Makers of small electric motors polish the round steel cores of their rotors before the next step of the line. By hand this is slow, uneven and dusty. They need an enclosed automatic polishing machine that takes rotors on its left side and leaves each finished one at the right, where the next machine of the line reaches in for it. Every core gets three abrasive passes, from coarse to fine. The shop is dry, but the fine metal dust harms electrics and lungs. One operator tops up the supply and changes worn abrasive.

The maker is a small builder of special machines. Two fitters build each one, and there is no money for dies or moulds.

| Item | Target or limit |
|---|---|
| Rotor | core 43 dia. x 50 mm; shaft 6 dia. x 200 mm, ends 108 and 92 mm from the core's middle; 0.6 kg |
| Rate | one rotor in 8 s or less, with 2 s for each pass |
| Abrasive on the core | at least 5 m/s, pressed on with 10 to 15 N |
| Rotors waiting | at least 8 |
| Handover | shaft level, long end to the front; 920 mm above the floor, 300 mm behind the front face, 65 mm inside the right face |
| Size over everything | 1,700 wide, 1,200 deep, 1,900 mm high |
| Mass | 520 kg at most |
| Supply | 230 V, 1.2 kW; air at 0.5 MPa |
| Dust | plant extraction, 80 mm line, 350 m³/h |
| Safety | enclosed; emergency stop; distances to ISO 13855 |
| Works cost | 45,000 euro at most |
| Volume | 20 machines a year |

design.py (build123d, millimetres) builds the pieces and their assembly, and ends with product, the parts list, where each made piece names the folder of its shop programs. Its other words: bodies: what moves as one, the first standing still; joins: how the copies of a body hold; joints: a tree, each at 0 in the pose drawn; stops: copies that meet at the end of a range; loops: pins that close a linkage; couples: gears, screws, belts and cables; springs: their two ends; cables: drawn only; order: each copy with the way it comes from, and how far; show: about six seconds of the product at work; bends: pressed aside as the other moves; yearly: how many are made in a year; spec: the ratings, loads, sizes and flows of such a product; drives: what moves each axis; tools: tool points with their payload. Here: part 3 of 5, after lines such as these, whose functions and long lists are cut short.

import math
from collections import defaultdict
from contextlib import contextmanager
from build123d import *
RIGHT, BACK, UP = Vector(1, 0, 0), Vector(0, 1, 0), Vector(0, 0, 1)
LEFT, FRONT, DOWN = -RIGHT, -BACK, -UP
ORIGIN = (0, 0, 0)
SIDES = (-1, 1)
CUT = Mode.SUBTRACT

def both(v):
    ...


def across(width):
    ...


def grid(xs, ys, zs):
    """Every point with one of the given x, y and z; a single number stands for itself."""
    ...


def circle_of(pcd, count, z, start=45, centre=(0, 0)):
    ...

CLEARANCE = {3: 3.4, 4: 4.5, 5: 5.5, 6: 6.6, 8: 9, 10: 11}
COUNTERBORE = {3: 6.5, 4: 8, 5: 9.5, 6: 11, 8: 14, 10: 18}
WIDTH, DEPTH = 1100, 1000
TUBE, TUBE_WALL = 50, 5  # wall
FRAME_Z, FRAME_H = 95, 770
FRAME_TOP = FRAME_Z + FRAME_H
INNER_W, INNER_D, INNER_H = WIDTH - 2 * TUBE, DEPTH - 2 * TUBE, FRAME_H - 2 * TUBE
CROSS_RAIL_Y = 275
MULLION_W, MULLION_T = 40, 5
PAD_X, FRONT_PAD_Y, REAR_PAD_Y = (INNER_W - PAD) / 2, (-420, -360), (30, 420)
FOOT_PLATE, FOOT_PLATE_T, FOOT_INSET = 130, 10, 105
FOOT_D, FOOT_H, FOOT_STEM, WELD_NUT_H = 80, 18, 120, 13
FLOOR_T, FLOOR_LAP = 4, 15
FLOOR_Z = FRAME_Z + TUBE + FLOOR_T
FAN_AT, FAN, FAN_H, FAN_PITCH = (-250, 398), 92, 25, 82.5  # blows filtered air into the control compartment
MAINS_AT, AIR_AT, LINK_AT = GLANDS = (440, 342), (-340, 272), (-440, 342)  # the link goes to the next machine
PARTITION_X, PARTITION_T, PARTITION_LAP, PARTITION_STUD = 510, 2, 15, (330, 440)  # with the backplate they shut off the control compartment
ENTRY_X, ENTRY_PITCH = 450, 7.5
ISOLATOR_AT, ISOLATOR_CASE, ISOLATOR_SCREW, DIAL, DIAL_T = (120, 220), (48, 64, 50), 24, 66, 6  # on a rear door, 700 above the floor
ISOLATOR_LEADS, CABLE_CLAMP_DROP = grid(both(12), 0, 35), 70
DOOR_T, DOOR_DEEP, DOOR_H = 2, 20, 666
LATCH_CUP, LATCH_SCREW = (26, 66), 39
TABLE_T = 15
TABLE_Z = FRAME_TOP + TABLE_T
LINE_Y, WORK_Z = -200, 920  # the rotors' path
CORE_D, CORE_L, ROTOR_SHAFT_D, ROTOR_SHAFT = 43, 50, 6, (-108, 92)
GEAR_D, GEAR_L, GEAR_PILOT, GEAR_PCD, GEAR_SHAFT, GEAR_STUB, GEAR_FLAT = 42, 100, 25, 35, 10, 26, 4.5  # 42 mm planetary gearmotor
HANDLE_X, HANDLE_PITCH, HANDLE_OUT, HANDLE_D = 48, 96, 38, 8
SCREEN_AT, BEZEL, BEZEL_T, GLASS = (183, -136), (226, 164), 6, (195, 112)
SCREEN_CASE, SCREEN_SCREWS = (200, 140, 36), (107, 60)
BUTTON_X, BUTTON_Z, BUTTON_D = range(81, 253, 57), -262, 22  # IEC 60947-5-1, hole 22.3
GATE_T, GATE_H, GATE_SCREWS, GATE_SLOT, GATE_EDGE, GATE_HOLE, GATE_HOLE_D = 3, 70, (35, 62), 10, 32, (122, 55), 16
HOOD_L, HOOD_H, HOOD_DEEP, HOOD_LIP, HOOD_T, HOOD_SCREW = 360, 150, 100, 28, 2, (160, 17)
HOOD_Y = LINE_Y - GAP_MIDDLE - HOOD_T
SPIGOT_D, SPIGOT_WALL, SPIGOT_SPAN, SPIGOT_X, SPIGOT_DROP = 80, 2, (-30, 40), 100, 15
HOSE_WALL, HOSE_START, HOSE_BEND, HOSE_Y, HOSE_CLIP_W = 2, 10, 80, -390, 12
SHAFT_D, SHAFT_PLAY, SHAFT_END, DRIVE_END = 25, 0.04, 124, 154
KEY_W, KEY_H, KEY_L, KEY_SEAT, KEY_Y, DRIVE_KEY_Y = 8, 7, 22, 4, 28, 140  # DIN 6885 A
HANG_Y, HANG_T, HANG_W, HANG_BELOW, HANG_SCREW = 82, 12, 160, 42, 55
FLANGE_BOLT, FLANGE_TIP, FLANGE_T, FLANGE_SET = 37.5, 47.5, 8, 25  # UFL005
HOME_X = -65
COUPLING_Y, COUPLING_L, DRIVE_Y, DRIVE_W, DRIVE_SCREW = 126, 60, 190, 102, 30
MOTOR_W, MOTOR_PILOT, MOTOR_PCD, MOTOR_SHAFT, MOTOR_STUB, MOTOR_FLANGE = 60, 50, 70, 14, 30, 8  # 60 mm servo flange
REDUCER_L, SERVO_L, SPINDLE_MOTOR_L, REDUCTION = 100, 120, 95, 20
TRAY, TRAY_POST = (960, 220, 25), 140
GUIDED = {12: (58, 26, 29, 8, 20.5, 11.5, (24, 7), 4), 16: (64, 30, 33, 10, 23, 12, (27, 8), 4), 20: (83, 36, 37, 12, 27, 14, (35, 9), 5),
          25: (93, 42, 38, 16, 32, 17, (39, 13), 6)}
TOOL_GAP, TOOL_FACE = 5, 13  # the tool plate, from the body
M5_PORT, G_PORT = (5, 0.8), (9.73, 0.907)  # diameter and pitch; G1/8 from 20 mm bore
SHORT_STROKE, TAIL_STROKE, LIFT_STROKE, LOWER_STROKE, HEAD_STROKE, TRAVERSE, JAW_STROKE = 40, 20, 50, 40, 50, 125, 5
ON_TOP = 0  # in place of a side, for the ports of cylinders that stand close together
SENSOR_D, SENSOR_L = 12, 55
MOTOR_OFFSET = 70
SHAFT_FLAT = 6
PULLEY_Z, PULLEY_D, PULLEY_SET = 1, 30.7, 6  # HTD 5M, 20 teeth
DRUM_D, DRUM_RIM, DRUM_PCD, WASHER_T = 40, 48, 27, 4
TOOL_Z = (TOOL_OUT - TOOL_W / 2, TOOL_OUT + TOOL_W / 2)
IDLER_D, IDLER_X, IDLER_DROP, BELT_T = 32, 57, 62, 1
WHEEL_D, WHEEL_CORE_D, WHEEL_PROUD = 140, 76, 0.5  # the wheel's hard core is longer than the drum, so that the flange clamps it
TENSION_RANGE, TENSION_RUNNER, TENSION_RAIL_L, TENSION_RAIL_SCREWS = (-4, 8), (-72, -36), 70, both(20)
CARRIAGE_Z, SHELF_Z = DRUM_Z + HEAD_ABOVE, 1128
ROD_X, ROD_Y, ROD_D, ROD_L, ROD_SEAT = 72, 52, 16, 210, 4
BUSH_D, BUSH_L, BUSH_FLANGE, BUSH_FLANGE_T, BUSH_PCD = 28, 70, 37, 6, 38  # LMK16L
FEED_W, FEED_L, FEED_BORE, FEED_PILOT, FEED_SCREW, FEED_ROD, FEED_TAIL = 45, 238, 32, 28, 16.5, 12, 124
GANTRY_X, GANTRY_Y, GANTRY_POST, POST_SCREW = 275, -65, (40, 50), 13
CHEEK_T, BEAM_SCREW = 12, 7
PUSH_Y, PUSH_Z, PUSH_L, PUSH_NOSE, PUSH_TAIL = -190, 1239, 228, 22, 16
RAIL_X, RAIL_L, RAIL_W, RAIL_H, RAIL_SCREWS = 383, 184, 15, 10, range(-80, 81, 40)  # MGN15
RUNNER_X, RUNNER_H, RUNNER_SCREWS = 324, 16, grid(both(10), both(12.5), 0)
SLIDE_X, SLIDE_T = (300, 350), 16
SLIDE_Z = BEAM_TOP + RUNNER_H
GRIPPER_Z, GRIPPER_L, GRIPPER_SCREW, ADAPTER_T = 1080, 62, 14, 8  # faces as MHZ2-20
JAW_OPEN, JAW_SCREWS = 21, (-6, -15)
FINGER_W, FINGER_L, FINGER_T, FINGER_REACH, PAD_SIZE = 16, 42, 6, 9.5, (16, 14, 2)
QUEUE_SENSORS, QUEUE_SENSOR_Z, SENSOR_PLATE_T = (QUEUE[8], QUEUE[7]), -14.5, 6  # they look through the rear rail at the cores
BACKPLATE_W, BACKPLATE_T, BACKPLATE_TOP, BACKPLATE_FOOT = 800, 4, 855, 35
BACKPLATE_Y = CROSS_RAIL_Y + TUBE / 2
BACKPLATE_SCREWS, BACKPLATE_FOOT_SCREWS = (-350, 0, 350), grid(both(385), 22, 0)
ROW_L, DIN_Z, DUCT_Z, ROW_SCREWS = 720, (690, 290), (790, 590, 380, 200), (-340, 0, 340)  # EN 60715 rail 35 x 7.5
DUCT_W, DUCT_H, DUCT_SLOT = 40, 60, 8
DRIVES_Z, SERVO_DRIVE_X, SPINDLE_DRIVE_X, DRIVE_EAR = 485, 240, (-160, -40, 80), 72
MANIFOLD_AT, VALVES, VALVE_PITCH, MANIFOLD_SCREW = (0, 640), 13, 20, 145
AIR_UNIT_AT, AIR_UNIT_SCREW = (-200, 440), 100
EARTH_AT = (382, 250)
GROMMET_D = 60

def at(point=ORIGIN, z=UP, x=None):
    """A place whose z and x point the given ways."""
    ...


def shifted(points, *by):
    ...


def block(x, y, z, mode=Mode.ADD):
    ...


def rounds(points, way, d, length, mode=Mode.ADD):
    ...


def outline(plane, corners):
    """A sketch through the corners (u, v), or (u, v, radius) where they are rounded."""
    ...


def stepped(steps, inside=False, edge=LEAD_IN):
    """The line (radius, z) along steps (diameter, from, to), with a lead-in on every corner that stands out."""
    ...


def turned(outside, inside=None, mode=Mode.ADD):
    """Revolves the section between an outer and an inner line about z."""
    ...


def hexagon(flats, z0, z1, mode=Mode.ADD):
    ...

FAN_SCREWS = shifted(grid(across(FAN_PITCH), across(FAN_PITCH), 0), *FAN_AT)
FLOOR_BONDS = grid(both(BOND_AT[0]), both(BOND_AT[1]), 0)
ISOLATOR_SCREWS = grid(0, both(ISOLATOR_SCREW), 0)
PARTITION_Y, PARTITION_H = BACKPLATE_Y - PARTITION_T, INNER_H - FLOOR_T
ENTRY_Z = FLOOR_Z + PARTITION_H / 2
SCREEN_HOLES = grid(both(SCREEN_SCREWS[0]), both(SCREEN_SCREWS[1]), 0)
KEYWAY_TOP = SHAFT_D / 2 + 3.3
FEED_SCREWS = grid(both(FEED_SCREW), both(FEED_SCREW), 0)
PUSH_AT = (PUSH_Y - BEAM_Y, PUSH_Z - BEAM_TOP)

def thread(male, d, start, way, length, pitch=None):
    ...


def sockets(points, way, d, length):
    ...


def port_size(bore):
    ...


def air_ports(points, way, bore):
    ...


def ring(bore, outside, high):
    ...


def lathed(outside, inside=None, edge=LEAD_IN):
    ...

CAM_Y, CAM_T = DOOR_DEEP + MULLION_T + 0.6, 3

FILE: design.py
def make_cable_clamp():
    # Body and snap-on cap as one piece
    with BuildPart() as clamp:
        block(both(20), both(6), (0, ISOLATOR_CASE[2] - 6))
        rounds(shifted(ISOLATOR_LEADS, 0, -6), BACK, 7.2, 12, CUT)
        rounds([ORIGIN], UP, 4, 10, CUT)
    return clamp.part


def make_grommet():
    return lathed([(GROMMET_D + 3, -TABLE_T - 2, -TABLE_T), (GROMMET_D, -TABLE_T, 0), (GROMMET_D + 10, 0, 3)], [(GROMMET_D - 8, -TABLE_T - 2, 3)], edge=1)


def make_small_grommet():
    return lathed([(GATE_HOLE_D + 2, -GATE_T - 1.5, -GATE_T), (GATE_HOLE_D, -GATE_T, 0), (GATE_HOLE_D + 4, 0, 1.5)], [(GATE_HOLE_D - 5, -GATE_T - 1.5, 1.5)])


ENTRY_HOLES = sorted((Vector(i - 2.5, k - 2.5) * ENTRY_PITCH for i in range(6) for k in range(6)), key=lambda p: p.length)[:32]


def make_cable_entry():
    # A membrane shuts each hole and grips its cable; the membranes are not drawn
    with BuildPart() as entry:
        turned(stepped([(GROMMET_D + 3, -PARTITION_T - 2, -PARTITION_T), (GROMMET_D, -PARTITION_T, 0), (GROMMET_D + 10, 0, 3)], edge=1))
        rounds(shifted(ENTRY_HOLES, 0, 0, 3), DOWN, 6.2, PARTITION_T + 5, CUT)
    return entry.part


HOSE_ENDS = (at((SPIGOT_X, HOOD_Y, FRAME_TOP - HOOD_H / 2 - SPIGOT_DROP), FRONT), at((SPIGOT_X, HOSE_Y, FLOOR_Z), UP))


def make_suction_hose():
    """The origin lies on the cabinet's floor."""
    top = (HOSE_ENDS[0] * Pos(0, 0, HOSE_START)).position - HOSE_ENDS[1].position
    with BuildPart() as hose:
        with BuildLine():
            FilletPolyline((0, 0, HOSE_START), (0, 0, top.Z), top, radius=HOSE_BEND)
        with BuildSketch(Plane.XY.offset(HOSE_START)):
            Circle(SPIGOT_D / 2 + HOSE_WALL)
            Circle(SPIGOT_D / 2, mode=CUT)
        sweep()
    return hose.part


def make_hose_clip():
    d = SPIGOT_D + 2 * HOSE_WALL - 0.4
    with BuildPart() as clip:
        add(ring(d, d + 1.4, HOSE_CLIP_W))
        block((d / 2 + 0.3, d / 2 + 10), both(10), (0, HOSE_CLIP_W))
    return clip.part


def make_touchscreen():
    with BuildPart() as screen:
        with BuildSketch():
            RectangleRounded(*BEZEL, 3)
        extrude(amount=BEZEL_T)
        chamfer(screen.faces().sort_by(Axis.Z)[-1].edges(), 1)
        block(across(GLASS[0]), across(GLASS[1]), (BEZEL_T - 2, BEZEL_T), CUT)
        block(across(SCREEN_CASE[0]), across(SCREEN_CASE[1]), (-SCREEN_CASE[2], 0))
        rounds(SCREEN_HOLES, UP, 4, 5.6, CUT)
    return screen.part


def make_screen_glass():
    with BuildPart() as glass:
        block(across(GLASS[0]), across(GLASS[1]), (BEZEL_T - 2, BEZEL_T - 0.5))
    return glass.part


def make_button_body():
    with BuildPart() as button:
        turned(stepped([(BUTTON_D, -22, 0), (29, 0, 9)], edge=1))
        block(both(8), both(7), (-42, -22))
    return button.part


def make_button_cap():
    return lathed([(25, 9, 14)], edge=1)


def make_mushroom_cap():
    with BuildPart() as cap:
        turned([(10, 9), (10, 13), (19, 13), (19, 19, 3), (8, 22)])
    return cap.part


def make_proximity_switch():
    """Senses at z = 0; its plug is at the far end."""
    return lathed([(SENSOR_D, 0, SENSOR_L)])


def make_sensor_plug():
    return lathed([(16, -5, 14), (9, 14, 20)], [(SENSOR_D, -5, 0), (4.4, 0, 20)], edge=1)


# ================================================================ bought: motors and transmission
def motor_flange(z0, z1, hole):
    with BuildSketch(Plane.XY.offset(z0)) as sketch:
        RectangleRounded(MOTOR_W, MOTOR_W, 4)
    extrude(sketch.sketch, z1 - z0)
    rounds(circle_of(MOTOR_PCD, 4, z0), UP, hole, z1 - z0, CUT)


def make_spindle_stator(length=SPINDLE_MOTOR_L):
    with BuildPart() as stator:
        with BuildSketch():
            Rectangle(MOTOR_W, MOTOR_W)
            with GridLocations(MOTOR_W, MOTOR_W, 2, 2):
                RectangleRounded(22, 22, 5, mode=CUT)
        extrude(amount=-length)
        motor_flange(-MOTOR_FLANGE, 0, CLEARANCE[5])
        turned(stepped([(MOTOR_PILOT - 0.04, -1, 3)]))
        turned(stepped([(32.06, 24.97 - length, -14.97), (MOTOR_SHAFT + 0.04, -14.97, 3)], edge=0), mode=CUT)
        rounds(motor_plugs(length), UP, 14, PLUG_L)
    return stator.part


PLUG_L = 10


def motor_plugs(length):
    """Power and feedback."""
    return grid(both(12), 0, -length - PLUG_L)


def make_spindle_rotor(length=SPINDLE_MOTOR_L):
    with BuildPart() as rotor:
        turned(stepped([(32, 25 - length, -15), (MOTOR_SHAFT - 0.02, -15, MOTOR_STUB)]))
        block(both(MOTOR_SHAFT), (SHAFT_FLAT, MOTOR_SHAFT), (4, MOTOR_STUB), CUT)
    return rotor.part


def make_servo_stator():
    return make_spindle_stator(SERVO_L)


def make_servo_rotor():
    return make_spindle_rotor(SERVO_L)


def make_reducer_case():
    with BuildPart() as case:
        turned(stepped([(58, -REDUCER_L, 0), (MOTOR_PILOT - 0.04, 0, 3)], edge=0))
        motor_flange(-MOTOR_FLANGE, 0, CLEARANCE[5])
        motor_flange(-REDUCER_L, 12 - REDUCER_L, 5)
        turned(stepped([(MOTOR_PILOT, -REDUCER_L, -96), (28.06, -96, -80.03), (36.06, -80.03, -65.97), (12, -65.97, -50.03), (44.06, -50.03, -29.97), (MOTOR_SHAFT + 0.04, -29.97, 3)], edge=0), mode=CUT)
    return case.part


def make_reducer_input():
    with BuildPart() as sun:
        turned(stepped([(28, -95, -80), (36, -80, -66), (10, -66, -50.5)]))
        with BuildSketch(Plane.XY.offset(-95)):
            Circle(MOTOR_SHAFT / 2)
            with Locations((0, SHAFT_FLAT + 0.02)):
                Rectangle(MOTOR_SHAFT, MOTOR_SHAFT, align=(Align.CENTER, Align.MIN), mode=CUT)
        extrude(amount=26, mode=CUT)
    return sun.part


def make_reducer_output():
    with BuildPart() as carrier:
        turned(stepped([(44, -50, -30), (MOTOR_SHAFT - 0.02, -30, 40)]))
        block((0, 9), both(2.49), (17, 38))
    return carrier.part


def make_gearmotor_case():
    with BuildPart() as case:
        turned(stepped([(GEAR_D, -GEAR_L, 0), (GEAR_PILOT - 0.04, 0, 2)]))
        turned(stepped([(24.06, -30.03, -13.97), (GEAR_SHAFT + 0.04, -13.97, 2)], edge=0), mode=CUT)
        rounds(circle_of(GEAR_PCD, 4, 0), DOWN, 4, 12, CUT)
        rounds([(0, 0, -GEAR_L)], DOWN, 14, PLUG_L)
    return case.part


def make_gearmotor_output():
    with BuildPart() as carrier:
        turned(stepped([(24, -30, -14), (GEAR_SHAFT - 0.02, -14, GEAR_STUB)], edge=0.2))
        block(both(GEAR_SHAFT), (GEAR_FLAT, GEAR_SHAFT), (8, GEAR_STUB), CUT)
    return carrier.part


COUPLING_SETS = ((DRIVE_KEY_Y - COUPLING_Y, SHAFT_D / 2 - KEY_SEAT + KEY_H), (COUPLING_L - 12, 9))  # along it, and the key's top


def make_coupling():
    half = COUPLING_L / 2
    with BuildPart() as coupling:
        add(lathed([(55, 0, half - 6), (50, half - 6, half + 6), (55, half + 6, COUPLING_L)], [(SHAFT_D, 0, half), (MOTOR_SHAFT, half, COUPLING_L)], edge=1))
        block((0, KEYWAY_TOP), across(KEY_W), (0, half), CUT)
        block((0, 9.3), both(2.5), (half, COUPLING_L), CUT)
        rounds([(0, 0, z) for z, _ in COUPLING_SETS], RIGHT, 6, 30, CUT)
    return coupling.part


def make_toothed_pulley():
    with BuildPart() as pulley:
        add(lathed([(36, 0, 1), (PULLEY_D, 1, 11), (36, 11, 12)], [(MOTOR_SHAFT, 0, 12)], edge=0))
        rounds(circle_of(PULLEY_D - 1, 20, 1, 9), UP, 3, 10, CUT)
        rounds([(0, 0, PULLEY_SET)], BACK, 4, PULLEY_D, CUT)
    return pulley.part


def make_toothed_belt():
    # Drawn without its 48 teeth
    with BuildPart() as belt:
        with BuildSketch(), Locations((MOTOR_OFFSET / 2, 0)):
            SlotCenterToCenter(MOTOR_OFFSET, PULLEY_D + 3.4)
            SlotCenterToCenter(MOTOR_OFFSET, PULLEY_D, mode=CUT)
        extrude(amount=9)
    return belt.part


def make_abrasive_belt():
    lean = math.acos((DRUM_D - IDLER_D) / 2 / math.hypot(IDLER_X, IDLER_DROP)) - math.atan2(IDLER_DROP, IDLER_X)
    with BuildPart() as belt:
        for t, mode in ((BELT_T, Mode.ADD), (0, CUT)):
            drum, idler = DRUM_D / 2 + t, IDLER_D / 2 + t
            low = IDLER_DROP + idler
            corner = (drum + low * math.sin(lean)) / math.cos(lean)
            extrude(outline(Plane.XY, [(-corner, -low, idler), (corner, -low, idler), (0, drum / math.sin(lean), drum)]), CORE_L / 2, both=True, mode=mode)
    return belt.part


def make_abrasive_wheel():
    return lathed([(WHEEL_D, *TOOL_Z)], [(WHEEL_CORE_D, *TOOL_Z)], edge=1)


def make_wheel_core():
    faces = (TOOL_Z[0], TOOL_Z[1] + WHEEL_PROUD)
    return lathed([(WHEEL_CORE_D, *faces)], [(DRUM_D + 0.1, *faces)])


# ================================================================ bought: cylinders and guides
def body_holes(bore, stroke, side=1):
    _, thick, base, _, _, offset, _, _ = GUIDED[bore]
    return grid(both(offset), side * thick / 2, (-7, 9 - base - stroke))


def plate_holes(bore, z):
    x, y = GUIDED[bore][6]
    return grid(both(x), both(y), z)


def port_way(side):
    return BACK if side == ON_TOP else RIGHT * side


def guided_ports(bore, stroke, side):
    wide, thick, base, _, offset, *_ = GUIDED[bore]
    x, y = (offset, thick / 2) if side == ON_TOP else (side * wide / 2, thick / 2 - 2.5 - port_size(bore)[0] / 2)
    return grid(x, y, (-10, 12 - base - stroke))


def port_sides(bore):
    return (ON_TOP,) if bore == 25 else SIDES


def guided_body(bore, stroke):
    wide, thick, base, rod, offset, _, _, screw = GUIDED[bore]
    length = base + stroke
    with BuildPart() as body:
        with BuildSketch():
            RectangleRounded(wide, thick, 1.5)
        extrude(amount=-length)
        rounds(grid(both(offset), 0, 0), DOWN, rod + 0.04, length, CUT)
        turned(stepped([(bore, -16 - stroke, -8), (bore / 2 + 0.1, -8, 0)], edge=0), mode=CUT)
        rounds(body_holes(bore, stroke), FRONT, CLEARANCE[screw], thick, CUT)
        rounds(body_holes(bore, stroke), FRONT, COUNTERBORE[screw], screw, CUT)
        for side in port_sides(bore):
            rounds(guided_ports(bore, stroke, side), -port_way(side), port_size(bore)[0], PORT_DEEP, CUT)
        for side in SIDES:
            for z in ((0, -8), (-22, 20 - length), (6 - length, -length)):
                block((2 * side, 6 * side), (thick / 2 - 4, thick / 2), z, CUT)  # slots, with a switch left standing at each end
    return body.part

def guided_slide(bore, stroke):
    wide, thick, base, rod, offset, _, _, screw = GUIDED[bore]
    with BuildPart() as slide:
        block(across(wide - 2), across(thick - 4), (TOOL_GAP, TOOL_FACE))
        rounds(grid(both(offset), 0, TOOL_GAP), DOWN, rod, base + stroke)
        turned(stepped([(bore - 0.1, -16 - stroke, -8 - stroke), (bore / 2, -8 - stroke, TOOL_GAP)], edge=0))
        rounds(plate_holes(bore, TOOL_FACE), DOWN, screw, TOOL_FACE - TOOL_GAP, CUT)
    return slide.part


FITTING_L, PORT_DEEP = 14, 5.5


def make_air_fitting(d=M5_PORT[0], stub=3.5, flats=8):
    with BuildPart() as fitting:
        turned(stepped([(d, -stub, 0), (flats - 0.4, 0, FITTING_L)], edge=0.3))
        hexagon(flats, 0, 5)
        rounds([(0, 0, FITTING_L)], DOWN, 4.1, 8, CUT)
        hexagon(2.5, -stub, FITTING_L, CUT)
    return fitting.part


def make_large_fitting():
    return make_air_fitting(G_PORT[0], 4.8, 13)


FEED_CAP = 38
FEED_PORTS = grid(0, FEED_W / 2, (FEED_CAP / 2, FEED_L - FEED_CAP / 2))
FEED_ROD_END = CARRIAGE_Z - SHELF_Z


def make_feed_cylinder():
    with BuildPart() as cylinder:
        for z in (0, FEED_L - FEED_CAP):
            with BuildSketch(Plane.XY.offset(z)):
                RectangleRounded(FEED_W, FEED_W, 4)
            extrude(amount=FEED_CAP)
        turned(stepped([(FEED_PILOT - 0.1, -10, 0), (FEED_BORE + 6, 0, FEED_L)], edge=0))
        rounds(FEED_SCREWS, UP, 6.5, FEED_L)  # tie rods
        turned(stepped([(FEED_ROD + 0.06, -10, FEED_CAP), (FEED_BORE, FEED_CAP, FEED_L - FEED_CAP), (FEED_ROD + 0.06, FEED_L - FEED_CAP, FEED_L)], edge=0), mode=CUT)
        rounds(FEED_SCREWS, UP, 6, 15, CUT)
        rounds(FEED_PORTS, FRONT, G_PORT[0], PORT_DEEP, CUT)
    return cylinder.part


def make_feed_piston():
    """The sleeve on its tail rod ends the stroke."""
    top, sleeve = FEED_L - FEED_CAP, FEED_L + HEAD_STROKE
    with BuildPart() as piston:
        turned(stepped([(FEED_ROD, FEED_ROD_END, top - 12), (FEED_BORE - 0.1, top - 12, top), (FEED_ROD, top, sleeve), (19, sleeve, FEED_L + FEED_TAIL)]))
        rounds([(0, 0, FEED_ROD_END)], UP, 6, 15, CUT)
    return piston.part


def make_guide_rod():
    with BuildPart() as rod:
        turned(stepped([(ROD_D - 0.02, 0, ROD_L)]))
        rounds([ORIGIN], UP, 6, 14, CUT)
    return rod.part


def make_ball_bush():
    with BuildPart() as bush:
        with BuildSketch():
            RectangleRounded(BUSH_FLANGE, BUSH_FLANGE, 4)
        extrude(amount=-BUSH_FLANGE_T)
        turned(stepped([(BUSH_D - 0.02, -1, BUSH_L - BUSH_FLANGE_T)]))
        rounds([(0, 0, -BUSH_FLANGE_T)], UP, ROD_D + 0.04, BUSH_L, CUT)
        rounds(circle_of(BUSH_PCD, 4, -BUSH_FLANGE_T), UP, CLEARANCE[4], BUSH_FLANGE_T, CUT)
        rounds(circle_of(BUSH_PCD, 4, -BUSH_FLANGE_T), UP, 7.5, 4, CUT)
    return bush.part


PUSH_PORTS = grid(12.5, 0, (-13, 13 - PUSH_L))
PUSH_FACE = SLIDE_X[0] - GANTRY_X + CHEEK_T / 2


def make_traverse_cylinder():
    with BuildPart() as cylinder:
        turned(stepped([(PUSH_TAIL, -PUSH_L - 17, -PUSH_L), (27, -PUSH_L, 26 - PUSH_L), (23, 26 - PUSH_L, -26), (27, -26, 0), (PUSH_NOSE, 0, 20)]))
        turned(stepped([(20, -60 - TRAVERSE, -50), (8.06, -50, 20)], edge=0), mode=CUT)
        block((12.5, 15), both(10), (-PUSH_L, 0), CUT)
        rounds(PUSH_PORTS, LEFT, G_PORT[0], PORT_DEEP, CUT)
    return cylinder.part


def make_traverse_piston():
    return lathed([(19.9, -60 - TRAVERSE, -50 - TRAVERSE), (8, -50 - TRAVERSE, PUSH_FACE + 13)])


def make_shock_absorber():
    return lathed([(8, 0, 32)])


def make_profile_rail(length=RAIL_L, holes=RAIL_SCREWS):
    with BuildPart() as rail:
        block(across(length), across(RAIL_W), (0, RAIL_H))
        for side in SIDES:
            block(across(length), (side * 6, side * 8), (5.5, 8), CUT)
        rounds(grid(holes, 0, RAIL_H), DOWN, CLEARANCE[3], RAIL_H, CUT)
        rounds(grid(holes, 0, RAIL_H), DOWN, 6, 4.5, CUT)
    return rail.part


def make_tension_rail():
    return make_profile_rail(TENSION_RAIL_L, TENSION_RAIL_SCREWS)


def make_runner():
    with BuildPart() as runner:
        block(both(21), both(16), (4, RUNNER_H))
        block(both(21), both(6.02), (4, RAIL_H), CUT)
        for z in ((4, 5.52), (7.98, RAIL_H + 0.02)):
            block(both(21), across(RAIL_W + 0.04), z, CUT)
        rounds(shifted(RUNNER_SCREWS, 0, 0, RUNNER_H), DOWN, 3, 4.5, CUT)
    return runner.part


GRIPPER_PORTS = grid(0, 21, (24, 46))


def make_gripper():
    """The origin lies under its guide."""
    with BuildPart() as gripper:
        block(both(13.8), both(21), (9, GRIPPER_L))
        chamfer(gripper.edges().filter_by(Axis.Z), 2)
        block(both(9), both(25), (0, 9))
        for side in SIDES:
            block(both(5.02), (side * (JAW_OPEN - 8 - JAW_STROKE), side * JAW_OPEN), (0, 3), CUT)
            block(both(7.02), (side * (9 - JAW_STROKE), side * 23), (2.98, 7.02), CUT)
        rounds(grid(0, both(GRIPPER_SCREW), GRIPPER_L), DOWN, 4, 10, CUT)
        rounds(GRIPPER_PORTS, FRONT, M5_PORT[0], PORT_DEEP, CUT)
    return gripper.part


def make_jaw():
    with BuildPart() as jaw:
        block(both(5), (JAW_OPEN - 8, JAW_OPEN), (-20, 3))
        block(both(7), (9, 23), (3, 7))
        rounds(grid(0, JAW_OPEN, JAW_SCREWS), FRONT, 4, 8, CUT)
    return jaw.part


def make_finger_pad():
    with BuildPart() as pad:
        with BuildSketch():
            RectangleRounded(*PAD_SIZE[:2], 1)
        extrude(amount=PAD_SIZE[2])
    return pad.part


# ================================================================ bought: controls; y is up and z points away from the backplate
WAY_PITCH, WAY_Z, MODULE_H = 20, 40, 90  # the terminals line up with the ducts' slots


def ways(count):
    return [(k - (count - 1) / 2) * WAY_PITCH for k in range(count)]


def make_din_rail():
    half = [(13.5, 0), (13.5, 6.5), (17.5, 6.5), (17.5, 7.5), (12.5, 7.5), (12.5, 1)]
    with BuildPart() as rail:
        extrude(outline(Plane.YZ, half + [(-y, z) for y, z in half[::-1]]), ROW_L / 2, both=True)
        rounds(grid(ROW_SCREWS, 0, 0), UP, CLEARANCE[4], 1, CUT)
    return rail.part


def make_cable_duct():
    with BuildPart() as duct:
        block(across(ROW_L), across(DUCT_W), (0, DUCT_H))
        block(across(ROW_L), across(DUCT_W - 4), (2, DUCT_H), CUT)
        with Locations(*grid(ways(35), 0, DUCT_H)):
            Box(12, DUCT_W, 2 * DUCT_H - 30, mode=CUT)
        with BuildSketch(), Locations(*grid(ROW_SCREWS, 0, 0)):
            SlotOverall(DUCT_SLOT, CLEARANCE[4])  # of the slots in its base, only those that take a screw
        extrude(amount=2, mode=CUT)
    return duct.part


def rail_module(count, deep):
    """A unit for the DIN rail, with count plugs above and below."""
    wide = across(count * WAY_PITCH - 2)
    with BuildPart() as module:
        block(wide, across(MODULE_H - 16), (4, deep - 15))
        block(wide, both(22), (4, deep))
        with Locations(*grid(ways(count), 0, WAY_Z)):
            Box(15, MODULE_H, 16)
        block(wide, both(17.55), (6.45, 7.5), CUT)
        block(wide, both(16.9), (4, 6.45), CUT)
    return module.part


DRIVE_H = 120


def motor_drive(count, deep):
    """A drive with cooling fins, screwed on by two ears."""
    wide = count * WAY_PITCH - 2
    with BuildPart() as drive:
        block(across(wide), across(DRIVE_H - 16), (0, deep))
        block(across(wide), both(DRIVE_EAR + 7), (0, 3))
        with Locations(*grid(ways(count), 0, WAY_Z)):
            Box(15, DRIVE_H, 16)
        with Locations(*grid(wide / 2, 0, range(55, deep - 5, 8))):
            Box(24, DRIVE_H, 5, mode=CUT)
        rounds(grid(0, both(DRIVE_EAR), 0), UP, CLEARANCE[4], 3, CUT)
    return drive.part


VALVE_PORTS = grid(ways(VALVES), 48, (14, 30))


def wall_feet(screw):
    """Two feet that hold a unit clear of the screw tips in the backplate."""
    for side in SIDES:
        block((side * (screw - 18), side * (screw + 8)), both(15), (0, 3))
        block((side * (screw - 18), side * (screw - 12)), both(15), (0, 6))
    rounds(grid(both(screw), 0, 0), UP, CLEARANCE[4], 3, CUT)


MANIFOLD_END, AIR_UNIT_END, AIR_PORT_Z = MANIFOLD_SCREW - 12, AIR_UNIT_SCREW - 14, 28


def make_valve_manifold():
    with BuildPart() as manifold:
        wall_feet(MANIFOLD_SCREW)
        block(both(MANIFOLD_END), both(38), (6, 38))
        with Locations(*grid(ways(VALVES), 0, 52)):
            Box(VALVE_PITCH - 4, 92, 28)
        rounds(VALVE_PORTS, FRONT, 9, 10)
        rounds([(ways(VALVES)[0], 0, 66)], UP, 14, 26)  # the lower feed's regulator
    return manifold.part


def make_air_unit():
    """Lockable inlet valve, filter regulator with gauge, and soft-start and dump valve with pressure switch; ports G1/4. The air stays free of oil."""
    with BuildPart() as unit:
        wall_feet(AIR_UNIT_SCREW)
        with Locations(*grid(range(-66, 67, 44), 0, 26)):
            Box(40, 40, 40)
        block(both(80), both(12), (14, 38))
        rounds([(-22, -20, 26)], FRONT, 34, 75)
        rounds([(-22, 20, 26)], BACK, 28, 35)
        rounds([(22, 20, 26)], BACK, 10, 15)  # the soft start's needle
        rounds(grid((-66, -22), 0, 46), UP, 34, 16)
    return unit.part


def make_earth_lug():
    return ring(CLEARANCE[4], 9, 1)


def make_earth_stud():
    return lathed([(5.5, 0, 1), (4, 1, 8)], edge=0)


def make_fan():
    # Impeller and frame as one piece
    with BuildPart() as fan:
        with BuildSketch():
            RectangleRounded(FAN, FAN, 6)
            Circle(FAN / 2 - 3, mode=CUT)
            Circle(FAN / 5)
            with PolarLocations(FAN / 3, 7):
                Rectangle(0.3 * FAN, 2)
            with GridLocations(FAN_PITCH, FAN_PITCH, 2, 2):
                Circle(CLEARANCE[4] / 2, mode=CUT)
        extrude(amount=FAN_H)
    return fan.part


def make_gland():
    with BuildPart() as gland:
        turned(stepped([(20, -10, 0), (22, 0, 26)], edge=1))
        hexagon(24, 0, 5)
        hexagon(24, 10, 20)
        rounds([(0, 0, -10)], UP, 8.2, 36, CUT)
    return gland.part


# ================================================================ the workpiece
def make_rotor_shaft():
    return lathed([(ROTOR_SHAFT_D, *ROTOR_SHAFT)])


def make_rotor_core():
    return lathed([(CORE_D, *across(CORE_L))], [(ROTOR_SHAFT_D, *across(CORE_L))])


# ================================================================ list of pieces
STEEL, SHEET, ALU, EXTRUDED, STAINLESS, C45, ACETAL = "mild steel S235", "steel DC01", "aluminium 6061-T6", "aluminium 6063-T6", "stainless steel 304", "steel C45", "acetal (POM)"
GREY, GREEN, TAN, PINK, MINT = "#c6c3ba paint", "#7fc076 paint", "#c49f79 paint", "#a97878 paint", "#9cc7b2 paint"
SAGE, PURPLE, ORANGE, SILVER = "#6fa878 paint", "#a05a96 paint", "#d69a62 paint", "aluminium"
PIECES = {}


def made(material, finish, *names, **more):
    PIECES.update({name: {"folder": name.lower().replace(" ", "_").replace("-", "_"), "material": material, "finish": finish, **more} for name in names})


def bought(name, what, finish=None, grams=None, threads=None, **more):
    PIECES[name] = {key: value for key, value in dict(bought=what, finish=finish, grams=grams, threads=threads, **more).items() if value}


made(STEEL, GREY, "Frame post", "Long rail", "Side rail", "Feed side rail", "Delivery side rail", "Cross rail", "Mullion", "Table pad", "Floor", "Spigot")
made(SHEET, GREY, "Partition", "Dust hood")
made(SHEET, PINK, "Chain cover", "Front gate", "Rear gate")
made(STEEL, MINT, "Foot plate")
made(STEEL, PINK, "Front table", "Rear table")
made(SHEET, GREEN, "Wide door", "Side door", "Switch door")
made(SHEET, TAN, "Tan door", folder="wide_door")
made(EXTRUDED, SILVER, "Corner post", "Side post", "Middle post", "Door rail", "Roof rail", "Short sill", "Long sill")
made("PC", "clear", "Narrow pane", "Wide pane", "Upper pane", "Clear door", "Notched door")
made("PC", "smoked grey clear", "Roof")
made(ALU, "#d2cec4 paint", "Control panel")
made(STAINLESS, "stainless steel", "Hinge backing", "Dust tray", "Coupling guard", "Drum flange")
made(STAINLESS, "#a9a9a6 PTFE paint", "Front track rail", "Rear track rail")
made(STEEL, "zinc steel", "Backplate", "Link plate", "Star wheel", "Stop blade", "Jack block", "Tie bar")
made(ACETAL, "#c8453a plastic", "Nest", "Delivery rest")
made(ACETAL, "#6f9e58 plastic", "Wear strip", "Hold-down")
made(C45, "blackened steel", "Cross pin", "Hub", "Idler shaft", "Drive shaft", "Spindle", "Idler axle", "Tension axle", "Stop pin", "Drive cup", "Ejector")
made("spring steel", "steel", "Ejector spring", "Tension spring")
made("tool steel O1", "steel", "Plunger")
made("rubber", "black rubber", "Finger pad")
made(ALU, SILVER, "Drive plate", "Take-up plate", "Drive bracket", "Locator bar", "Sensor block", "Spindle housing", "Spindle cap", "Drum", "Idler roller", "Lower plate", "Lower arm",
     "Lower bracket", "Gripper adapter", "Finger", "Arm plate", "Cross bar", "End stop", "Track spacer", "Back stop", "Sensor plate", "Stand foot",
     "Headstock", "Centre block", "Tension slide", "Spring post")
made(ALU, SAGE, "Head plate", "Belt cover", "Carriage", "Shelf", "Stand", "Gusset")
made(ALU, PURPLE, "Beam", "Nose cheek", "Fascia", "Right slide", "Left slide", "Short post")
made(ALU, "#b8647c paint", "Gantry post", "Gantry arm", "Tail block", "Hanger")
made(ALU, "#5f9496 paint", "End cheek")
made(ALU, GREEN, "Track arm")
made(ALU, "#aab68f paint", "Tall post")
made(ALU, ORANGE, "Saddle")
PIECES["Drive plate"]["threads"] = sockets([(HOME_X, 0, HANG_T / 2)], DOWN, SENSOR_D, HANG_T)
PIECES["Sensor block"]["threads"] = sockets([(0, 0, WORK_Z - TABLE_Z)], BACK, SENSOR_D, CHEEK_T)
for slide_name, way in (("Right slide", RIGHT), ("Left slide", LEFT)):
    PIECES[slide_name]["threads"] = sockets([way * (SLIDE_X[0] - RUNNER_X) + (0, PUSH_AT[0], PUSH_Z - SLIDE_Z)], way, 8, 16)
PIECES["Sensor plate"]["threads"] = sockets(grid(QUEUE_SENSORS, 0, QUEUE_SENSOR_Z), BACK, SENSOR_D, SENSOR_PLATE_T)
PIECES["End cheek"]["threads"] = [thread(False, 8, (CHEEK_T / 2, *PUSH_AT), LEFT, CHEEK_T, 1)]

NUTS = {"Nut M4": ("ISO4032 M4", 4, 7, 3.2), "Nut M6": ("ISO4032 M6", 6, 10, 5.2), "Nut M8": ("ISO4032 M8", 8, 13, 6.8), "Thin nut M8": ("ISO4035 M8", 8, 13, 4)}
LOCK_NUTS = {"Absorber nut": (1, 8, 12, 3), "Foot nut": (2, 16, 24, 8), "Sensor nut": (1, 12, 17, 4), "Gland nut": (1.5, 20, 26, 6), "Ring nut": (1.5, 22, 27, 7)}  # pitch, thread, flats, height
for nut, (standard, *_) in NUTS.items():
    bought(nut, standard)
for nut, (pitch, size, flats, high) in LOCK_NUTS.items():
    bought(nut, f"lock nut M{size}x{pitch}", "zinc steel", round(0.00785 * high * (0.866 * flats ** 2 - 0.785 * size ** 2), 1), [thread(False, size, ORIGIN, UP, high, pitch)])
bought("Weld nut", "weld nut DIN 929 M16", GREY, 29, sockets([ORIGIN], UP, 16, WELD_NUT_H), material=STEEL)
bought("Earth stud", "weld stud ISO 13918 M4x8", "copper", 1, [thread(True, 4, (0, 0, 8), DOWN, 7)], material=STEEL)
bought("E-clip", "DIN6799 6")
bought("Dowel", "ISO2338 8x24")
bought("Spring guide", "ISO2338 12x60")
bought("Link bush", "dry-running polymer plain bush 8x10x4", "dark grey plastic", 0.2, material="PA6-GF30")
bought("Key", "parallel key DIN 6885 A 8x7x22", "steel", 9, material=C45)
bought("Slot nut", "slot nut M4 for slot 6", "zinc steel", 4, [thread(False, 4, (0, 0, -0.4), DOWN, 5)], material=STEEL)
bought("Pivot screw", "socket shoulder screw 6x10 M5", "blackened steel", 6, [thread(True, 5, ORIGIN, DOWN, 9.5)])
bought("Door washer", "nylon washer 6.3x15x2", "white plastic", 0.3, material="PA6")
for kind, number, grams in (("Spindle", 6202, (15, 30)), ("Idler", 608, (4, 8))):
    for part, weight in zip(("inner", "outer"), grams):
        bought(f"{kind} bearing {part}", f"sealed ball bearing {number}-2RS", "steel", weight, material="bearing steel 100Cr6")
FLANGE_UNIT = "sealed flange ball bearing unit UFL005"
bought("Flange housing", FLANGE_UNIT, "zinc steel", 150)
bought("Flange insert", FLANGE_UNIT, "steel", 80, [thread(False, 6, (0, 17, FLANGE_SET), FRONT, 4.5)])
bought("Tray post", "hexagon spacer M6x140, male and female", "zinc steel", 90, [thread(True, 6, ORIGIN, UP, 10), thread(False, 6, (0, 0, -TRAY_POST), UP, 14)])
bought("Levelling foot", "levelling foot M16 with 80 mm pad, 10 kN", "#55534f paint", 480, [thread(True, 16, (0, 0, FOOT_STEM), DOWN, 90)], material=STEEL)
LATCH = "key-locked flush cam latch 34x90 with friction brake"
bought("Latch cup", LATCH, "black paint", 90, sockets(grid(0, 0, both(LATCH_SCREW)), FRONT, 4, 4.6), material="zinc")
bought("Latch knob", LATCH, "black paint", 25, sockets([(0, CAM_Y + CAM_T, 0)], FRONT, 4, 10), material="zinc")
bought("Latch cam", LATCH, "zinc steel", 22, material=STEEL)
for leaf in ("Post leaf", "Door leaf"):
    bought(leaf, "stainless stop hinge 66 mm, 90 degrees", "stainless steel", 40, material=STAINLESS)
bought("Bow handle", "bow handle 96 mm M4", "#4c4a46 paint", 60, sockets(grid(0, 0, across(HANDLE_PITCH)), FRONT, 4, 11), material=STEEL)
for part, grams in (("Door switch", 320), ("Switch strike", 90)):
    bought(part, "coded safety switch 24 V 5 W, two channels, with monitored 500 N magnetic guard lock and 30 N holding magnet", "dark grey plastic", grams)
bought("Grommet", "rubber grommet 60 mm", "black rubber", 20, material="rubber")
bought("Small grommet", "rubber grommet 16 mm", "black rubber", 1, material="rubber")
bought("Cable entry", "membrane cable entry grommet 60 mm for 32 cables, IP54", "black rubber", 25, material="rubber")
bought("Suction hose", "antistatic polyurethane suction hose 80 mm", "dark grey plastic", 420, material="TPU")
bought("Hose clip", "worm drive hose clip DIN 3017 70-90", "stainless steel", 30, material=STAINLESS, flexible=True)
for part in ("sender", "receiver"):
    bought(f"Curtain {part}", f"safety light curtain {part}, type 4, 14 mm resolution, 24 V 2 W", "dark grey plastic", 110)
ISOLATOR = "door-mounted lockable main switch 230 V 25 A, two poles, with detents and shrouded terminals"
bought("Isolator", ISOLATOR, "grey plastic", 150, sockets(ISOLATOR_SCREWS, UP, 4, 10))
bought("Isolator dial", ISOLATOR, "yellow plastic", 25)
bought("Isolator handle", ISOLATOR, "#c01010 plastic", 15)
bought("Cable clamp", "twin cable clamp for two 7 mm cables, strain relief, M4 insert", "black plastic", 20, sockets([ORIGIN], UP, 4, 10))
for part, finish, grams, threads in (("Touchscreen", "#0a0a50 plastic", 750, sockets(SCREEN_HOLES, UP, 4, 5.6)), ("Screen glass", "#54847c plastic", 80, None)):
    bought(part, "touch panel 24 V 8 W, Ethernet", finish, grams, threads)
for kind, what, caps in (("Button", "push button switch 22 mm 24 V 3 A", ("Green", "Red")), ("Stop", "emergency stop switch 22 mm, 2 NC, 24 V 3 A", ("Mushroom",))):
    bought(f"{kind} body", what, "chrome", 35, [thread(True, BUTTON_D, ORIGIN, DOWN, 22, 1.5)])
    for cap in caps:
        bought(f"{cap} cap", what, "#18b020 plastic" if cap == "Green" else "#c01010 plastic", 6)
for switch_name, reach in (("Proximity switch", "8 mm, free nose"), ("Flush switch", "4 mm, flush")):
    bought(switch_name, f"inductive proximity switch M12 24 V PNP, {reach}", "chrome", 25, [thread(True, SENSOR_D, ORIGIN, UP, SENSOR_L)])
for colour, finish in (("Red", "#a01010 plastic"), ("Green", "#2c8030 plastic"), ("Sensor", "black plastic")):
    bought(f"{colour} plug", "keyed M12 cable plug, 4 poles", finish, 10, sockets([ORIGIN], DOWN, SENSOR_D, 5))
for motor, what, stator, rotor in (("Spindle", "brushless motor 230 V 200 W 3000 rpm 0.64 N m with Hall sensors", 850, 250), ("Servo", "servo motor 230 V 400 W 3000 rpm 1.27 N m with 17-bit encoder", 1050, 350)):
    bought(f"{motor} stator", what, "black paint", stator)
    bought(f"{motor} rotor", what, "steel", rotor)
REDUCER = "planetary reducer 60 mm 20:1, 44 N m"
bought("Reducer case", REDUCER, SILVER, 750, sockets(circle_of(MOTOR_PCD, 4, -REDUCER_L), UP, 5, 12))
bought("Reducer input", REDUCER, "steel", 120)
bought("Reducer output", REDUCER, "steel", 330)
bought("Coupling", "keyed jaw coupling 55 mm, bores 25 and 14, 60 N m", SILVER, 320, [thread(False, 6, (27.5, 0, z), LEFT, 27 - key) for z, key in COUPLING_SETS])
bought("Toothed pulley", "timing pulley HTD 5M 20 teeth, bore 14", SILVER, 25, sockets([(0, MOTOR_SHAFT / 2 + 6, PULLEY_SET)], FRONT, 4, 6))
bought("Toothed belt", "timing belt HTD 240-5M-9", "black rubber", 9, material="rubber")
bought("Abrasive belt", "abrasive cloth belt 50 x 390", "#8a7f55 plastic", 16, material="fabric", flexible=True)
FLEECE_WHEEL = f"abrasive nylon wheel {WHEEL_D} x 52, bonded to a hard core with a 40 mm bore, 4000 rpm"  # under an empty nest it stays clear of the cross pins
bought("Abrasive wheel", FLEECE_WHEEL, "#7a4a3c plastic", 225, material="felt")
bought("Wheel core", FLEECE_WHEEL, "black plastic", 190, material="PA6-GF30")
GEARMOTOR = "brushless planetary gear motor 42 mm, 24 V 25 W, 20:1, 150 rpm, 1.2 N m, with built-in driver and bearings for 350 N of thrust"
bought("Gearmotor case", GEARMOTOR, "black paint", 620, sockets(circle_of(GEAR_PCD, 4, 0), DOWN, 4, 12))
bought("Gearmotor output", GEARMOTOR, "steel", 80)
GUIDED_KINDS = {  # bore, stroke, grams, type, what else it has
    "Short": (12, SHORT_STROKE, 290, 120, "MGPM", ""),
    "Tail": (25, TAIL_STROKE, 620, 380, "MGPM", "pilot check valve and "),
    "Lift": (16, LIFT_STROKE, 430, 190, "MGPM", "pilot check valve and "),
    "Lower": (20, LOWER_STROKE, 600, 300, "MGPL", "ball bushes, scrapers, low-friction seals and "),
}
for kind, (bore, stroke, fixed, moving, series, extras) in GUIDED_KINDS.items():
    what = f"guided air cylinder {series}{bore}-{stroke} with {extras}two position switches"
    bought(f"{kind} cylinder", what, "#c9bf9c paint" if kind == "Lift" else SILVER, fixed, [t for side in port_sides(bore) for t in air_ports(guided_ports(bore, stroke, side), -port_way(side), bore)])
    bought(f"{kind} piston", what, "steel", moving, sockets(plate_holes(bore, TOOL_FACE), DOWN, GUIDED[bore][7], TOOL_FACE - TOOL_GAP))
bought("Air fitting", "push-in fitting M5 for 4 mm tube, with throttle", "chrome", 4, [thread(True, 5, ORIGIN, DOWN, 3.5)])
bought("Large fitting", "push-in fitting G1/8 for 4 mm tube, with throttle", "chrome", 12, [thread(True, G_PORT[0], ORIGIN, DOWN, 4.8, G_PORT[1])])
FEED = "air cylinder 32 x 150, stroke set to 50, with pilot check valve and two position switches"
bought("Feed cylinder", FEED, "#a9ab6e paint", 800, sockets(FEED_SCREWS, UP, 6, 15) + air_ports(FEED_PORTS, FRONT, FEED_BORE))
bought("Feed piston", FEED, "steel", 450, sockets([(0, 0, FEED_ROD_END)], UP, 6, 15))
bought("Guide rod", "linear shaft 16 g6 x 210, hardened and ground, one end tapped M6", "steel", 328, sockets([ORIGIN], UP, 6, 14))
bought("Ball bush", "flanged linear ball bearing LMK16LUU with wipers", "steel", 190)
PUSH = "round air cylinder 20 x 125, cushioned, with two position switches"
bought("Traverse cylinder", PUSH, "#d6cf3c paint", 230, [thread(True, PUSH_NOSE, ORIGIN, UP, 20, 1.5)] + air_ports(PUSH_PORTS, LEFT, 20))
bought("Traverse piston", PUSH, "steel", 95, [thread(True, 8, (0, 0, PUSH_FACE + 13), DOWN, 20)])
bought("Shock absorber", "shock absorber M8x1 with stop collar", "blackened steel", 12, [thread(True, 8, ORIGIN, UP, 32, 1)])
bought("Profile rail", "linear guide MGN15C", "steel", 195)
bought("Tension rail", "linear guide MGN15C", "steel", 75)
bought("Runner", "linear guide MGN15C", "steel", 60, sockets(shifted(RUNNER_SCREWS, 0, 0, RUNNER_H), DOWN, 3, 4.5))
GRIPPER = "two-finger gripper cylinder 20 mm, double acting, with a closing spring (20 N a jaw without air) and two position switches"
bought("Gripper", GRIPPER, SILVER, 190, sockets(grid(0, both(GRIPPER_SCREW), GRIPPER_L), DOWN, 4, 10) + sockets(GRIPPER_PORTS, FRONT, 5, PORT_DEEP))
bought("Jaw", GRIPPER, "steel", 20, sockets(grid(0, JAW_OPEN, JAW_SCREWS), FRONT, 4, 8))
bought("DIN rail", "DIN rail 35 x 7.5", "zinc steel", 240, material=STEEL)
bought("Cable duct", "slotted cable duct 40 x 60", "grey plastic", 250, material="PVC")
MODULES = {  # plugs, depth, grams, finish, what it is
    "Controller": (9, 85, 900, "#3c4650 plastic", "programmable controller 24 V 12 W, 48 inputs, 24 outputs"),
    "Network switch": (2, 80, 180, "#3c4650 plastic", "Ethernet switch 24 V 3 W"),
    "Safety relay": (5, 110, 300, "yellow plastic", "configurable two-channel safety relay 24 V 6 A with manual reset, muting inputs, delayed contacts and guard lock outputs"),
    "Signal terminals": (16, 66, 900, "#3f9a52 plastic", "sensor terminal block 24 V 10 A with fused ways, 1 A and 3.15 A slow"),
    "Breakers": (4, 75, 450, "white plastic", "circuit breakers 230 V, C10 and C4 (fuses)"),
    "Contactor": (3, 90, 350, "dark grey plastic", "contactor 230 V 12 A, coil 24 V"),
    "Power supply": (3, 115, 1000, SILVER, "power supply 230 V to 24 V 10 A 240 W"),
    "Power terminals": (6, 66, 300, "grey plastic", "terminal block 230 V 24 A with earth terminals"),
}
for module, (_, _, grams, finish, what) in MODULES.items():
    bought(module, what, finish, grams)
bought("Servo drive", "servo drive 230 V 400 W, 8.5 A peak, with braking resistor", "dark grey plastic", 1000)
bought("Spindle drive", "brushless motor drive 230 V 200 W, 3 A peak, with braking resistor and standstill output", "dark grey plastic", 650)
bought("Valve manifold", "manifold of thirteen 5/2 solenoid valves 24 V 1 W, IP65, one with its own precision regulator", "light grey plastic", 2000)
bought("Air unit", "air service unit G1/4 with soft-start and dump valve 24 V 2 W and pressure switch", "light grey plastic", 1100)
bought("Earth lug", "earth ring terminal M4, toothed", "brass", 0.4)
bought("Fan", "filter fan 92 mm, 24 V 4 W", "black plastic", 130)
bought("Gland", "cable gland M20 with strain relief", "black plastic", 14, [thread(True, 20, ORIGIN, DOWN, 10, 1.5)])
bought("Rotor shaft", "workpiece 43 x 50 on a 6 mm shaft", "steel", 45, prop=True, material=C45)
bought("Rotor core", "workpiece 43 x 50 on a 6 mm shaft", "#9ba266 paint", 530, prop=True, material=STEEL)


# ================================================================ assembly, in its order
PLACES, BODIES = defaultdict(list), defaultdict(list, frame=[])
JOINS, JOINTS, STOPS, LOOPS, COUPLES, DRIVES, TOOLS, BENDS, SPRINGS = [], [], [], [], [], [], [], [], []
FRAMES, ORDERS = [Location()], [[]]
PORTS = {}  # name: body and the places where its tubes or leads leave, z pointing out


@contextmanager
def unit(place):
    """Places and directions inside count from this place."""
    FRAMES.append(FRAMES[-1] * place)
    yield
    FRAMES.pop()


def spot(point=ORIGIN):
    return (FRAMES[-1] * Pos(point)).position


def heading(way):
    return spot(way) - spot()


def arrival(come, travel):
    """From one direction, along a path of moves, or laid in place."""
    if isinstance(come, str):
        return {"in_place": come}
    if isinstance(come, list):
        return {"path": [heading(move) for move in come]}
    return {"from": heading(come), "travel": travel} if come else {}


@contextmanager
def group(name, come=None, travel=60):
    """Built aside, then brought in as one."""
    ORDERS.append([])
    yield
    steps = ORDERS.pop()
    ORDERS[-1] += [{"group": name, "steps": steps}, {"put": ["@" + name], **arrival(come, travel)}]


def copy_of(piece, place, body):
    PLACES[piece].append(FRAMES[-1] * place)
    BODIES[body].append(f"{piece}-{len(PLACES[piece])}")
    return BODIES[body][-1]


def together(parts, come=None, travel=60):
    """One step of the order, of (piece, place, body); gives the copies' names."""
    names = [copy_of(*part) for part in parts]
    ORDERS[-1].append({"put": names, **arrival(come, travel)})
    return names


def put(piece, place=Location(), come=None, travel=60, body="frame"):
    return together([(piece, place, body)], come, travel)[0]


def put_all(piece, places, come, travel=60, body="frame"):
    return together([(piece, place, body) for place in places], come, travel)


def screw_name(kind, size, length):
    name = f"{kind} screw M{size}x{length}"
    bought(name, {"Cap": "ISO4762", "Button": "ISO7380", "Countersunk": "ISO10642", "Set": "ISO4026"}[kind] + f" M{size}x{length}")
    return name


def screws(size, length, points, way, body="frame", kind="Cap", via=None):
    """Driven along way; via is the side from which they are brought before their holes. All on moving bodies get medium threadlocker."""
    come = [-way * (length + 2), via] if via else -way
    return put_all(screw_name(kind, size, length), [at(p, -way) for p in points], come, length + 2, body)


def set_screw(size, length, tip, way, body):
    return put(screw_name("Set", size, length), at(Vector(tip) - way * length, -way), -way, 25, body)


def join(how, first, *others):
    JOINS.extend([first, other, how] for other in others)


def joint(kind, on, moves, point, axis, span=None, stops=None, **more):
    """Each joint has the name of the body that it moves."""
    JOINTS.append({"name": moves, "type": kind, "on": on, "moves": moves, "at": spot(point), "axis": heading(axis), **({"range": span} if span else {}), **more})
    STOPS.extend({"joint": moves, "at": end, "between": pair} for end, pair in zip(span or (), stops or ()))


def drive(name, by, rated, peak, speed, **more):
    DRIVES.append({"joint": name, "by": by, "rated": rated, "peak": peak, "speed": speed, **more})


def spring(piece, sizes, start, way, fixed, moving):
    """Put on from its moving end."""
    name = put(piece, at(start, way), way, 70, fixed)
    SPRINGS.append({"copy": name, "from": [fixed, spot(start)], "to": [moving, spot(Vector(start) + way * sizes["fitted_length"])]})


AIR = (0.5, 0.7)  # MPa, usual and highest
LOW_AIR = (0.15, 0.7)  # the lower feed: 47 N, less 31 N of weight, 3 N in its seals and 1 N in its ball bushes, leave 12 N on the work


def air_axis(on, moves, pair, axis, stroke, bore, speed, rod=0, out=0, air=AIR, **more):
    """out: how far the piston stands out as drawn."""
    joint("slide", on, moves, ORIGIN, axis, (-out, stroke - out), (pair, pair))
    drive(moves, pair, *(round(p * math.pi / 4 * (bore ** 2 - rod ** 2)) for p in air), speed, **more)


def port(name, body, points, way):
    PORTS[name] = body, [FRAMES[-1] * at(p, way) for p in points]


def fittings(name, body, points, way, size=M5_PORT):
    """Two tube fittings, and between them the lead of the position switches."""
    put_all("Air fitting" if size == M5_PORT else "Large fitting", [at(p, way) for p in points], way, 10, body)
    port(name, body, shifted(points, way * FITTING_L) + [(Vector(points[0]) + Vector(points[1])) / 2], way)


def fasten_cylinder(kind, on, moves, pair, screw, side, speed, **more):
    """A guided cylinder in its own frame: it pushes along z and is screwed down from +y."""
    bore, stroke = GUIDED_KINDS[kind][:2]
    size = GUIDED[bore][7]
    screws(size, screw, shifted(body_holes(bore, stroke), 0, -size), FRONT, on)
    fittings(moves, on, guided_ports(bore, stroke, side), port_way(side), port_size(bore))
    air_axis(on, moves, pair, UP, stroke, bore, speed, **more)


def guided_cylinder(kind, on, moves, *fastening, **more):
    pair = together([(f"{kind} cylinder", Location(), on), (f"{kind} piston", Location(), moves)], BACK, 50)
    fasten_cylinder(kind, on, moves, pair, *fastening, **more)


def sensor(name, face, nut, plug="Sensor plug", switch="Proximity switch"):
    """Looks toward the front; nut is how far behind its face the holder ends."""
    with unit(at(face, BACK)):
        put(switch, come=UP)
        put("Sensor nut", Pos(0, 0, nut), UP)
        put(plug, Pos(0, 0, SENSOR_L), UP, 10)
        port(name, "frame", [(0, 0, SENSOR_L + 20)], UP)


def earth_screws(points, face):
    """Ring terminals on masked, bare spots."""
    put_all("Earth lug", [at(p, face) for p in points], face, 20)
    screws(4, 6, shifted(points, face), -face)


def earth_stud(name, sheet, body):
    join("weld", put("Earth stud", come=UP, travel=20, body=body), sheet)
    put("Earth lug", Pos(0, 0, 1), UP, 20, body)
    put("Nut M4", Pos(0, 0, 2), UP, 20, body)
    port(name, body, [(0, 0, 8)], UP)


CABINET_SIDES = {"front": (0, DEPTH, INNER_W), "right": (90, WIDTH, INNER_D), "rear": (180, DEPTH, INNER_W), "left": (270, WIDTH, INNER_D)}
PARTITION_DOORS = {"left left door": -1, "right right door": 1}  # the side doors whose pivots lie beside a partition


def side_frame(side):
    """On that face of the cabinet, in the middle of its opening; y points in."""
    turn, span, _ = CABINET_SIDES[side]
    return Rot(0, 0, turn) * Pos(0, -span / 2, FRAME_Z + FRAME_H / 2)


def build_frame():
    """MIG welded in a jig; the pads are tapped afterwards, and the whole is powder coated."""
    lower, upper, posts, corners = [], [], [], []
    for side, (_, _, opening) in CABINET_SIDES.items():
        with unit(side_frame(side)):
            lower.append(put("Long rail" if opening == INNER_W else "Side rail", Pos(0, TUBE / 2, (TUBE - FRAME_H) / 2), FRONT))
            posts.append(put("Frame post", at(((opening + TUBE) / 2, TUBE / 2, 0), BACK, UP), UP))
        corners.append(side_frame(side) * Pos(opening / 2 + TUBE, 0, -FRAME_H / 2) * Rot(0, 0, 90))
    feet = [corner * Pos(FOOT_INSET, FOOT_INSET, 0) for corner in corners]
    for k, corner in enumerate(corners):
        join("weld", put("Foot plate", corner, DOWN), posts[k], lower[k], lower[(k + 1) % 4], put("Weld nut", feet[k], UP))
    join("weld", put("Cross rail", Pos(0, 0, FRAME_Z + TUBE / 2), DOWN), *lower[1::2])
    floor, walls = put("Floor", Pos(0, 0, FLOOR_Z), UP, FRAME_H), {}
    join("weld", floor, *lower, put("Spigot", HOSE_ENDS[1], UP))
    for side, post in zip(SIDES, (posts[2], posts[1])):
        walls[side] = put("Partition", at((side * PARTITION_X, PARTITION_Y, ENTRY_Z), BACK, DOWN * side), UP, FRAME_H)
        join("weld", walls[side], floor, post)
    for k, (side, piece) in enumerate(zip(CABINET_SIDES, ("Long rail", "Delivery side rail", "Long rail", "Feed side rail"))):
        with unit(side_frame(side)):
            upper.append(put(piece, Pos(0, TUBE / 2, (FRAME_H - TUBE) / 2) * Rot(0, 180, 0), UP))
            join("weld", put("Mullion", Pos(0, DOOR_DEEP + MULLION_T / 2, 0), FRONT), lower[k], upper[k])
        for rail in (lower[k], upper[k]):
            join("weld", rail, posts[k - 1], posts[k])
    join("weld", put("Cross rail", Pos(0, CROSS_RAIL_Y, FRAME_TOP - TUBE / 2), UP), *upper[1::2])
    for side, rail in zip((1, -1), upper[1::2]):
        join("weld", rail, walls[side], *put_all("Table pad", [Pos(p) for p in grid(side * PAD_X, FRONT_PAD_Y + REAR_PAD_Y, FRAME_TOP)], UP))
    for door, side in PARTITION_DOORS.items():
        with unit(at((side * PARTITION_X, *PARTITION_STUD), RIGHT * side)):
            earth_stud(f"{door} bond", walls[side], "frame")
    for side, wall in walls.items():
        join("snap", put("Cable entry", at((side * ENTRY_X, PARTITION_Y, ENTRY_Z), FRONT), FRONT), wall)
    put_all("Levelling foot", [foot * Pos(0, 0, -FRAME_Z) for foot in feet], DOWN)
    for foot in feet:
        with unit(foot):
            put("Foot nut", Pos(0, 0, WELD_NUT_H), [UP * 14, RIGHT * 60, DOWN * 150])


def on_backplate(x, z):
    return at((x, BACKPLATE_Y + BACKPLATE_T, z), BACK, LEFT)


MODULE_PLACES = {"terminals": ("Signal terminals", -170, 0), "controller": ("Controller", 100, 0), "switch": ("Network switch", 230, 0), "relay": ("Safety relay", 300, 0),
                 "supply": ("Power supply", -240, 1), "bus": ("Power terminals", -30, 1), "second contactor": ("Contactor", 80, 1), "first contactor": ("Contactor", 140, 1),
                 "breakers": ("Breakers", 230, 1)}  # piece, x, rail

def build_controls():
    put("Fan", Pos(*FAN_AT, FLOOR_Z), UP, FRAME_H)
    screws(4, 30, shifted(FAN_SCREWS, 0, 0, FLOOR_Z + FAN_H), DOWN)
    with group("backplate", [BACK * 10, UP * FRAME_H]):
        put("Backplate", Pos(0, BACKPLATE_Y, FLOOR_Z))
        face = BACKPLATE_Y + BACKPLATE_T
        rails = put_all("DIN rail", [on_backplate(0, z) for z in DIN_Z], BACK)
        screws(4, 6, grid(ROW_SCREWS, face + 1, DIN_Z), FRONT, kind="Button")
        put_all("Cable duct", [on_backplate(0, z) for z in DUCT_Z], BACK)
        screws(4, 6, grid(ROW_SCREWS, face + 2, DUCT_Z), FRONT, kind="Button")
        for piece, x, row in MODULE_PLACES.values():
            join("snap", put(piece, on_backplate(x, DIN_Z[row]), BACK), rails[row])
        earth_screws([(EARTH_AT[0], face, EARTH_AT[1])], BACK)
        put("Servo drive", on_backplate(SERVO_DRIVE_X, DRIVES_Z), BACK, 130)
        put_all("Spindle drive", [on_backplate(x, DRIVES_Z) for x in SPINDLE_DRIVE_X], BACK, 150)
        screws(4, 8, grid((SERVO_DRIVE_X, *SPINDLE_DRIVE_X), face + 3, [DRIVES_Z + ear for ear in both(DRIVE_EAR)]), FRONT, kind="Button")
    for piece, (x, z), screw in (("Valve manifold", MANIFOLD_AT, MANIFOLD_SCREW), ("Air unit", AIR_UNIT_AT, AIR_UNIT_SCREW)):
        with unit(at((x, BACKPLATE_Y, z), FRONT)):
            put(piece, come=UP, travel=80)
            screws(4, 8, grid(both(screw), 0, 3), DOWN, kind="Button")
    screws(5, 10, grid(BACKPLATE_SCREWS, face, FRAME_TOP - TUBE / 2), FRONT)
    screws(4, 8, shifted(BACKPLATE_FOOT_SCREWS, 0, BACKPLATE_Y, FLOOR_Z + BACKPLATE_T), DOWN)
    earth_screws(shifted(FLOOR_BONDS, 0, 0, FLOOR_Z), UP)
    for x, y in GLANDS:
        put("Gland", Pos(x, y, FLOOR_Z), [UP * 100, BACK * math.copysign(250, y - BACKPLATE_Y)])
    put_all("Gland nut", [at((*p, FLOOR_Z - FLOOR_T), DOWN) for p in GLANDS], DOWN)
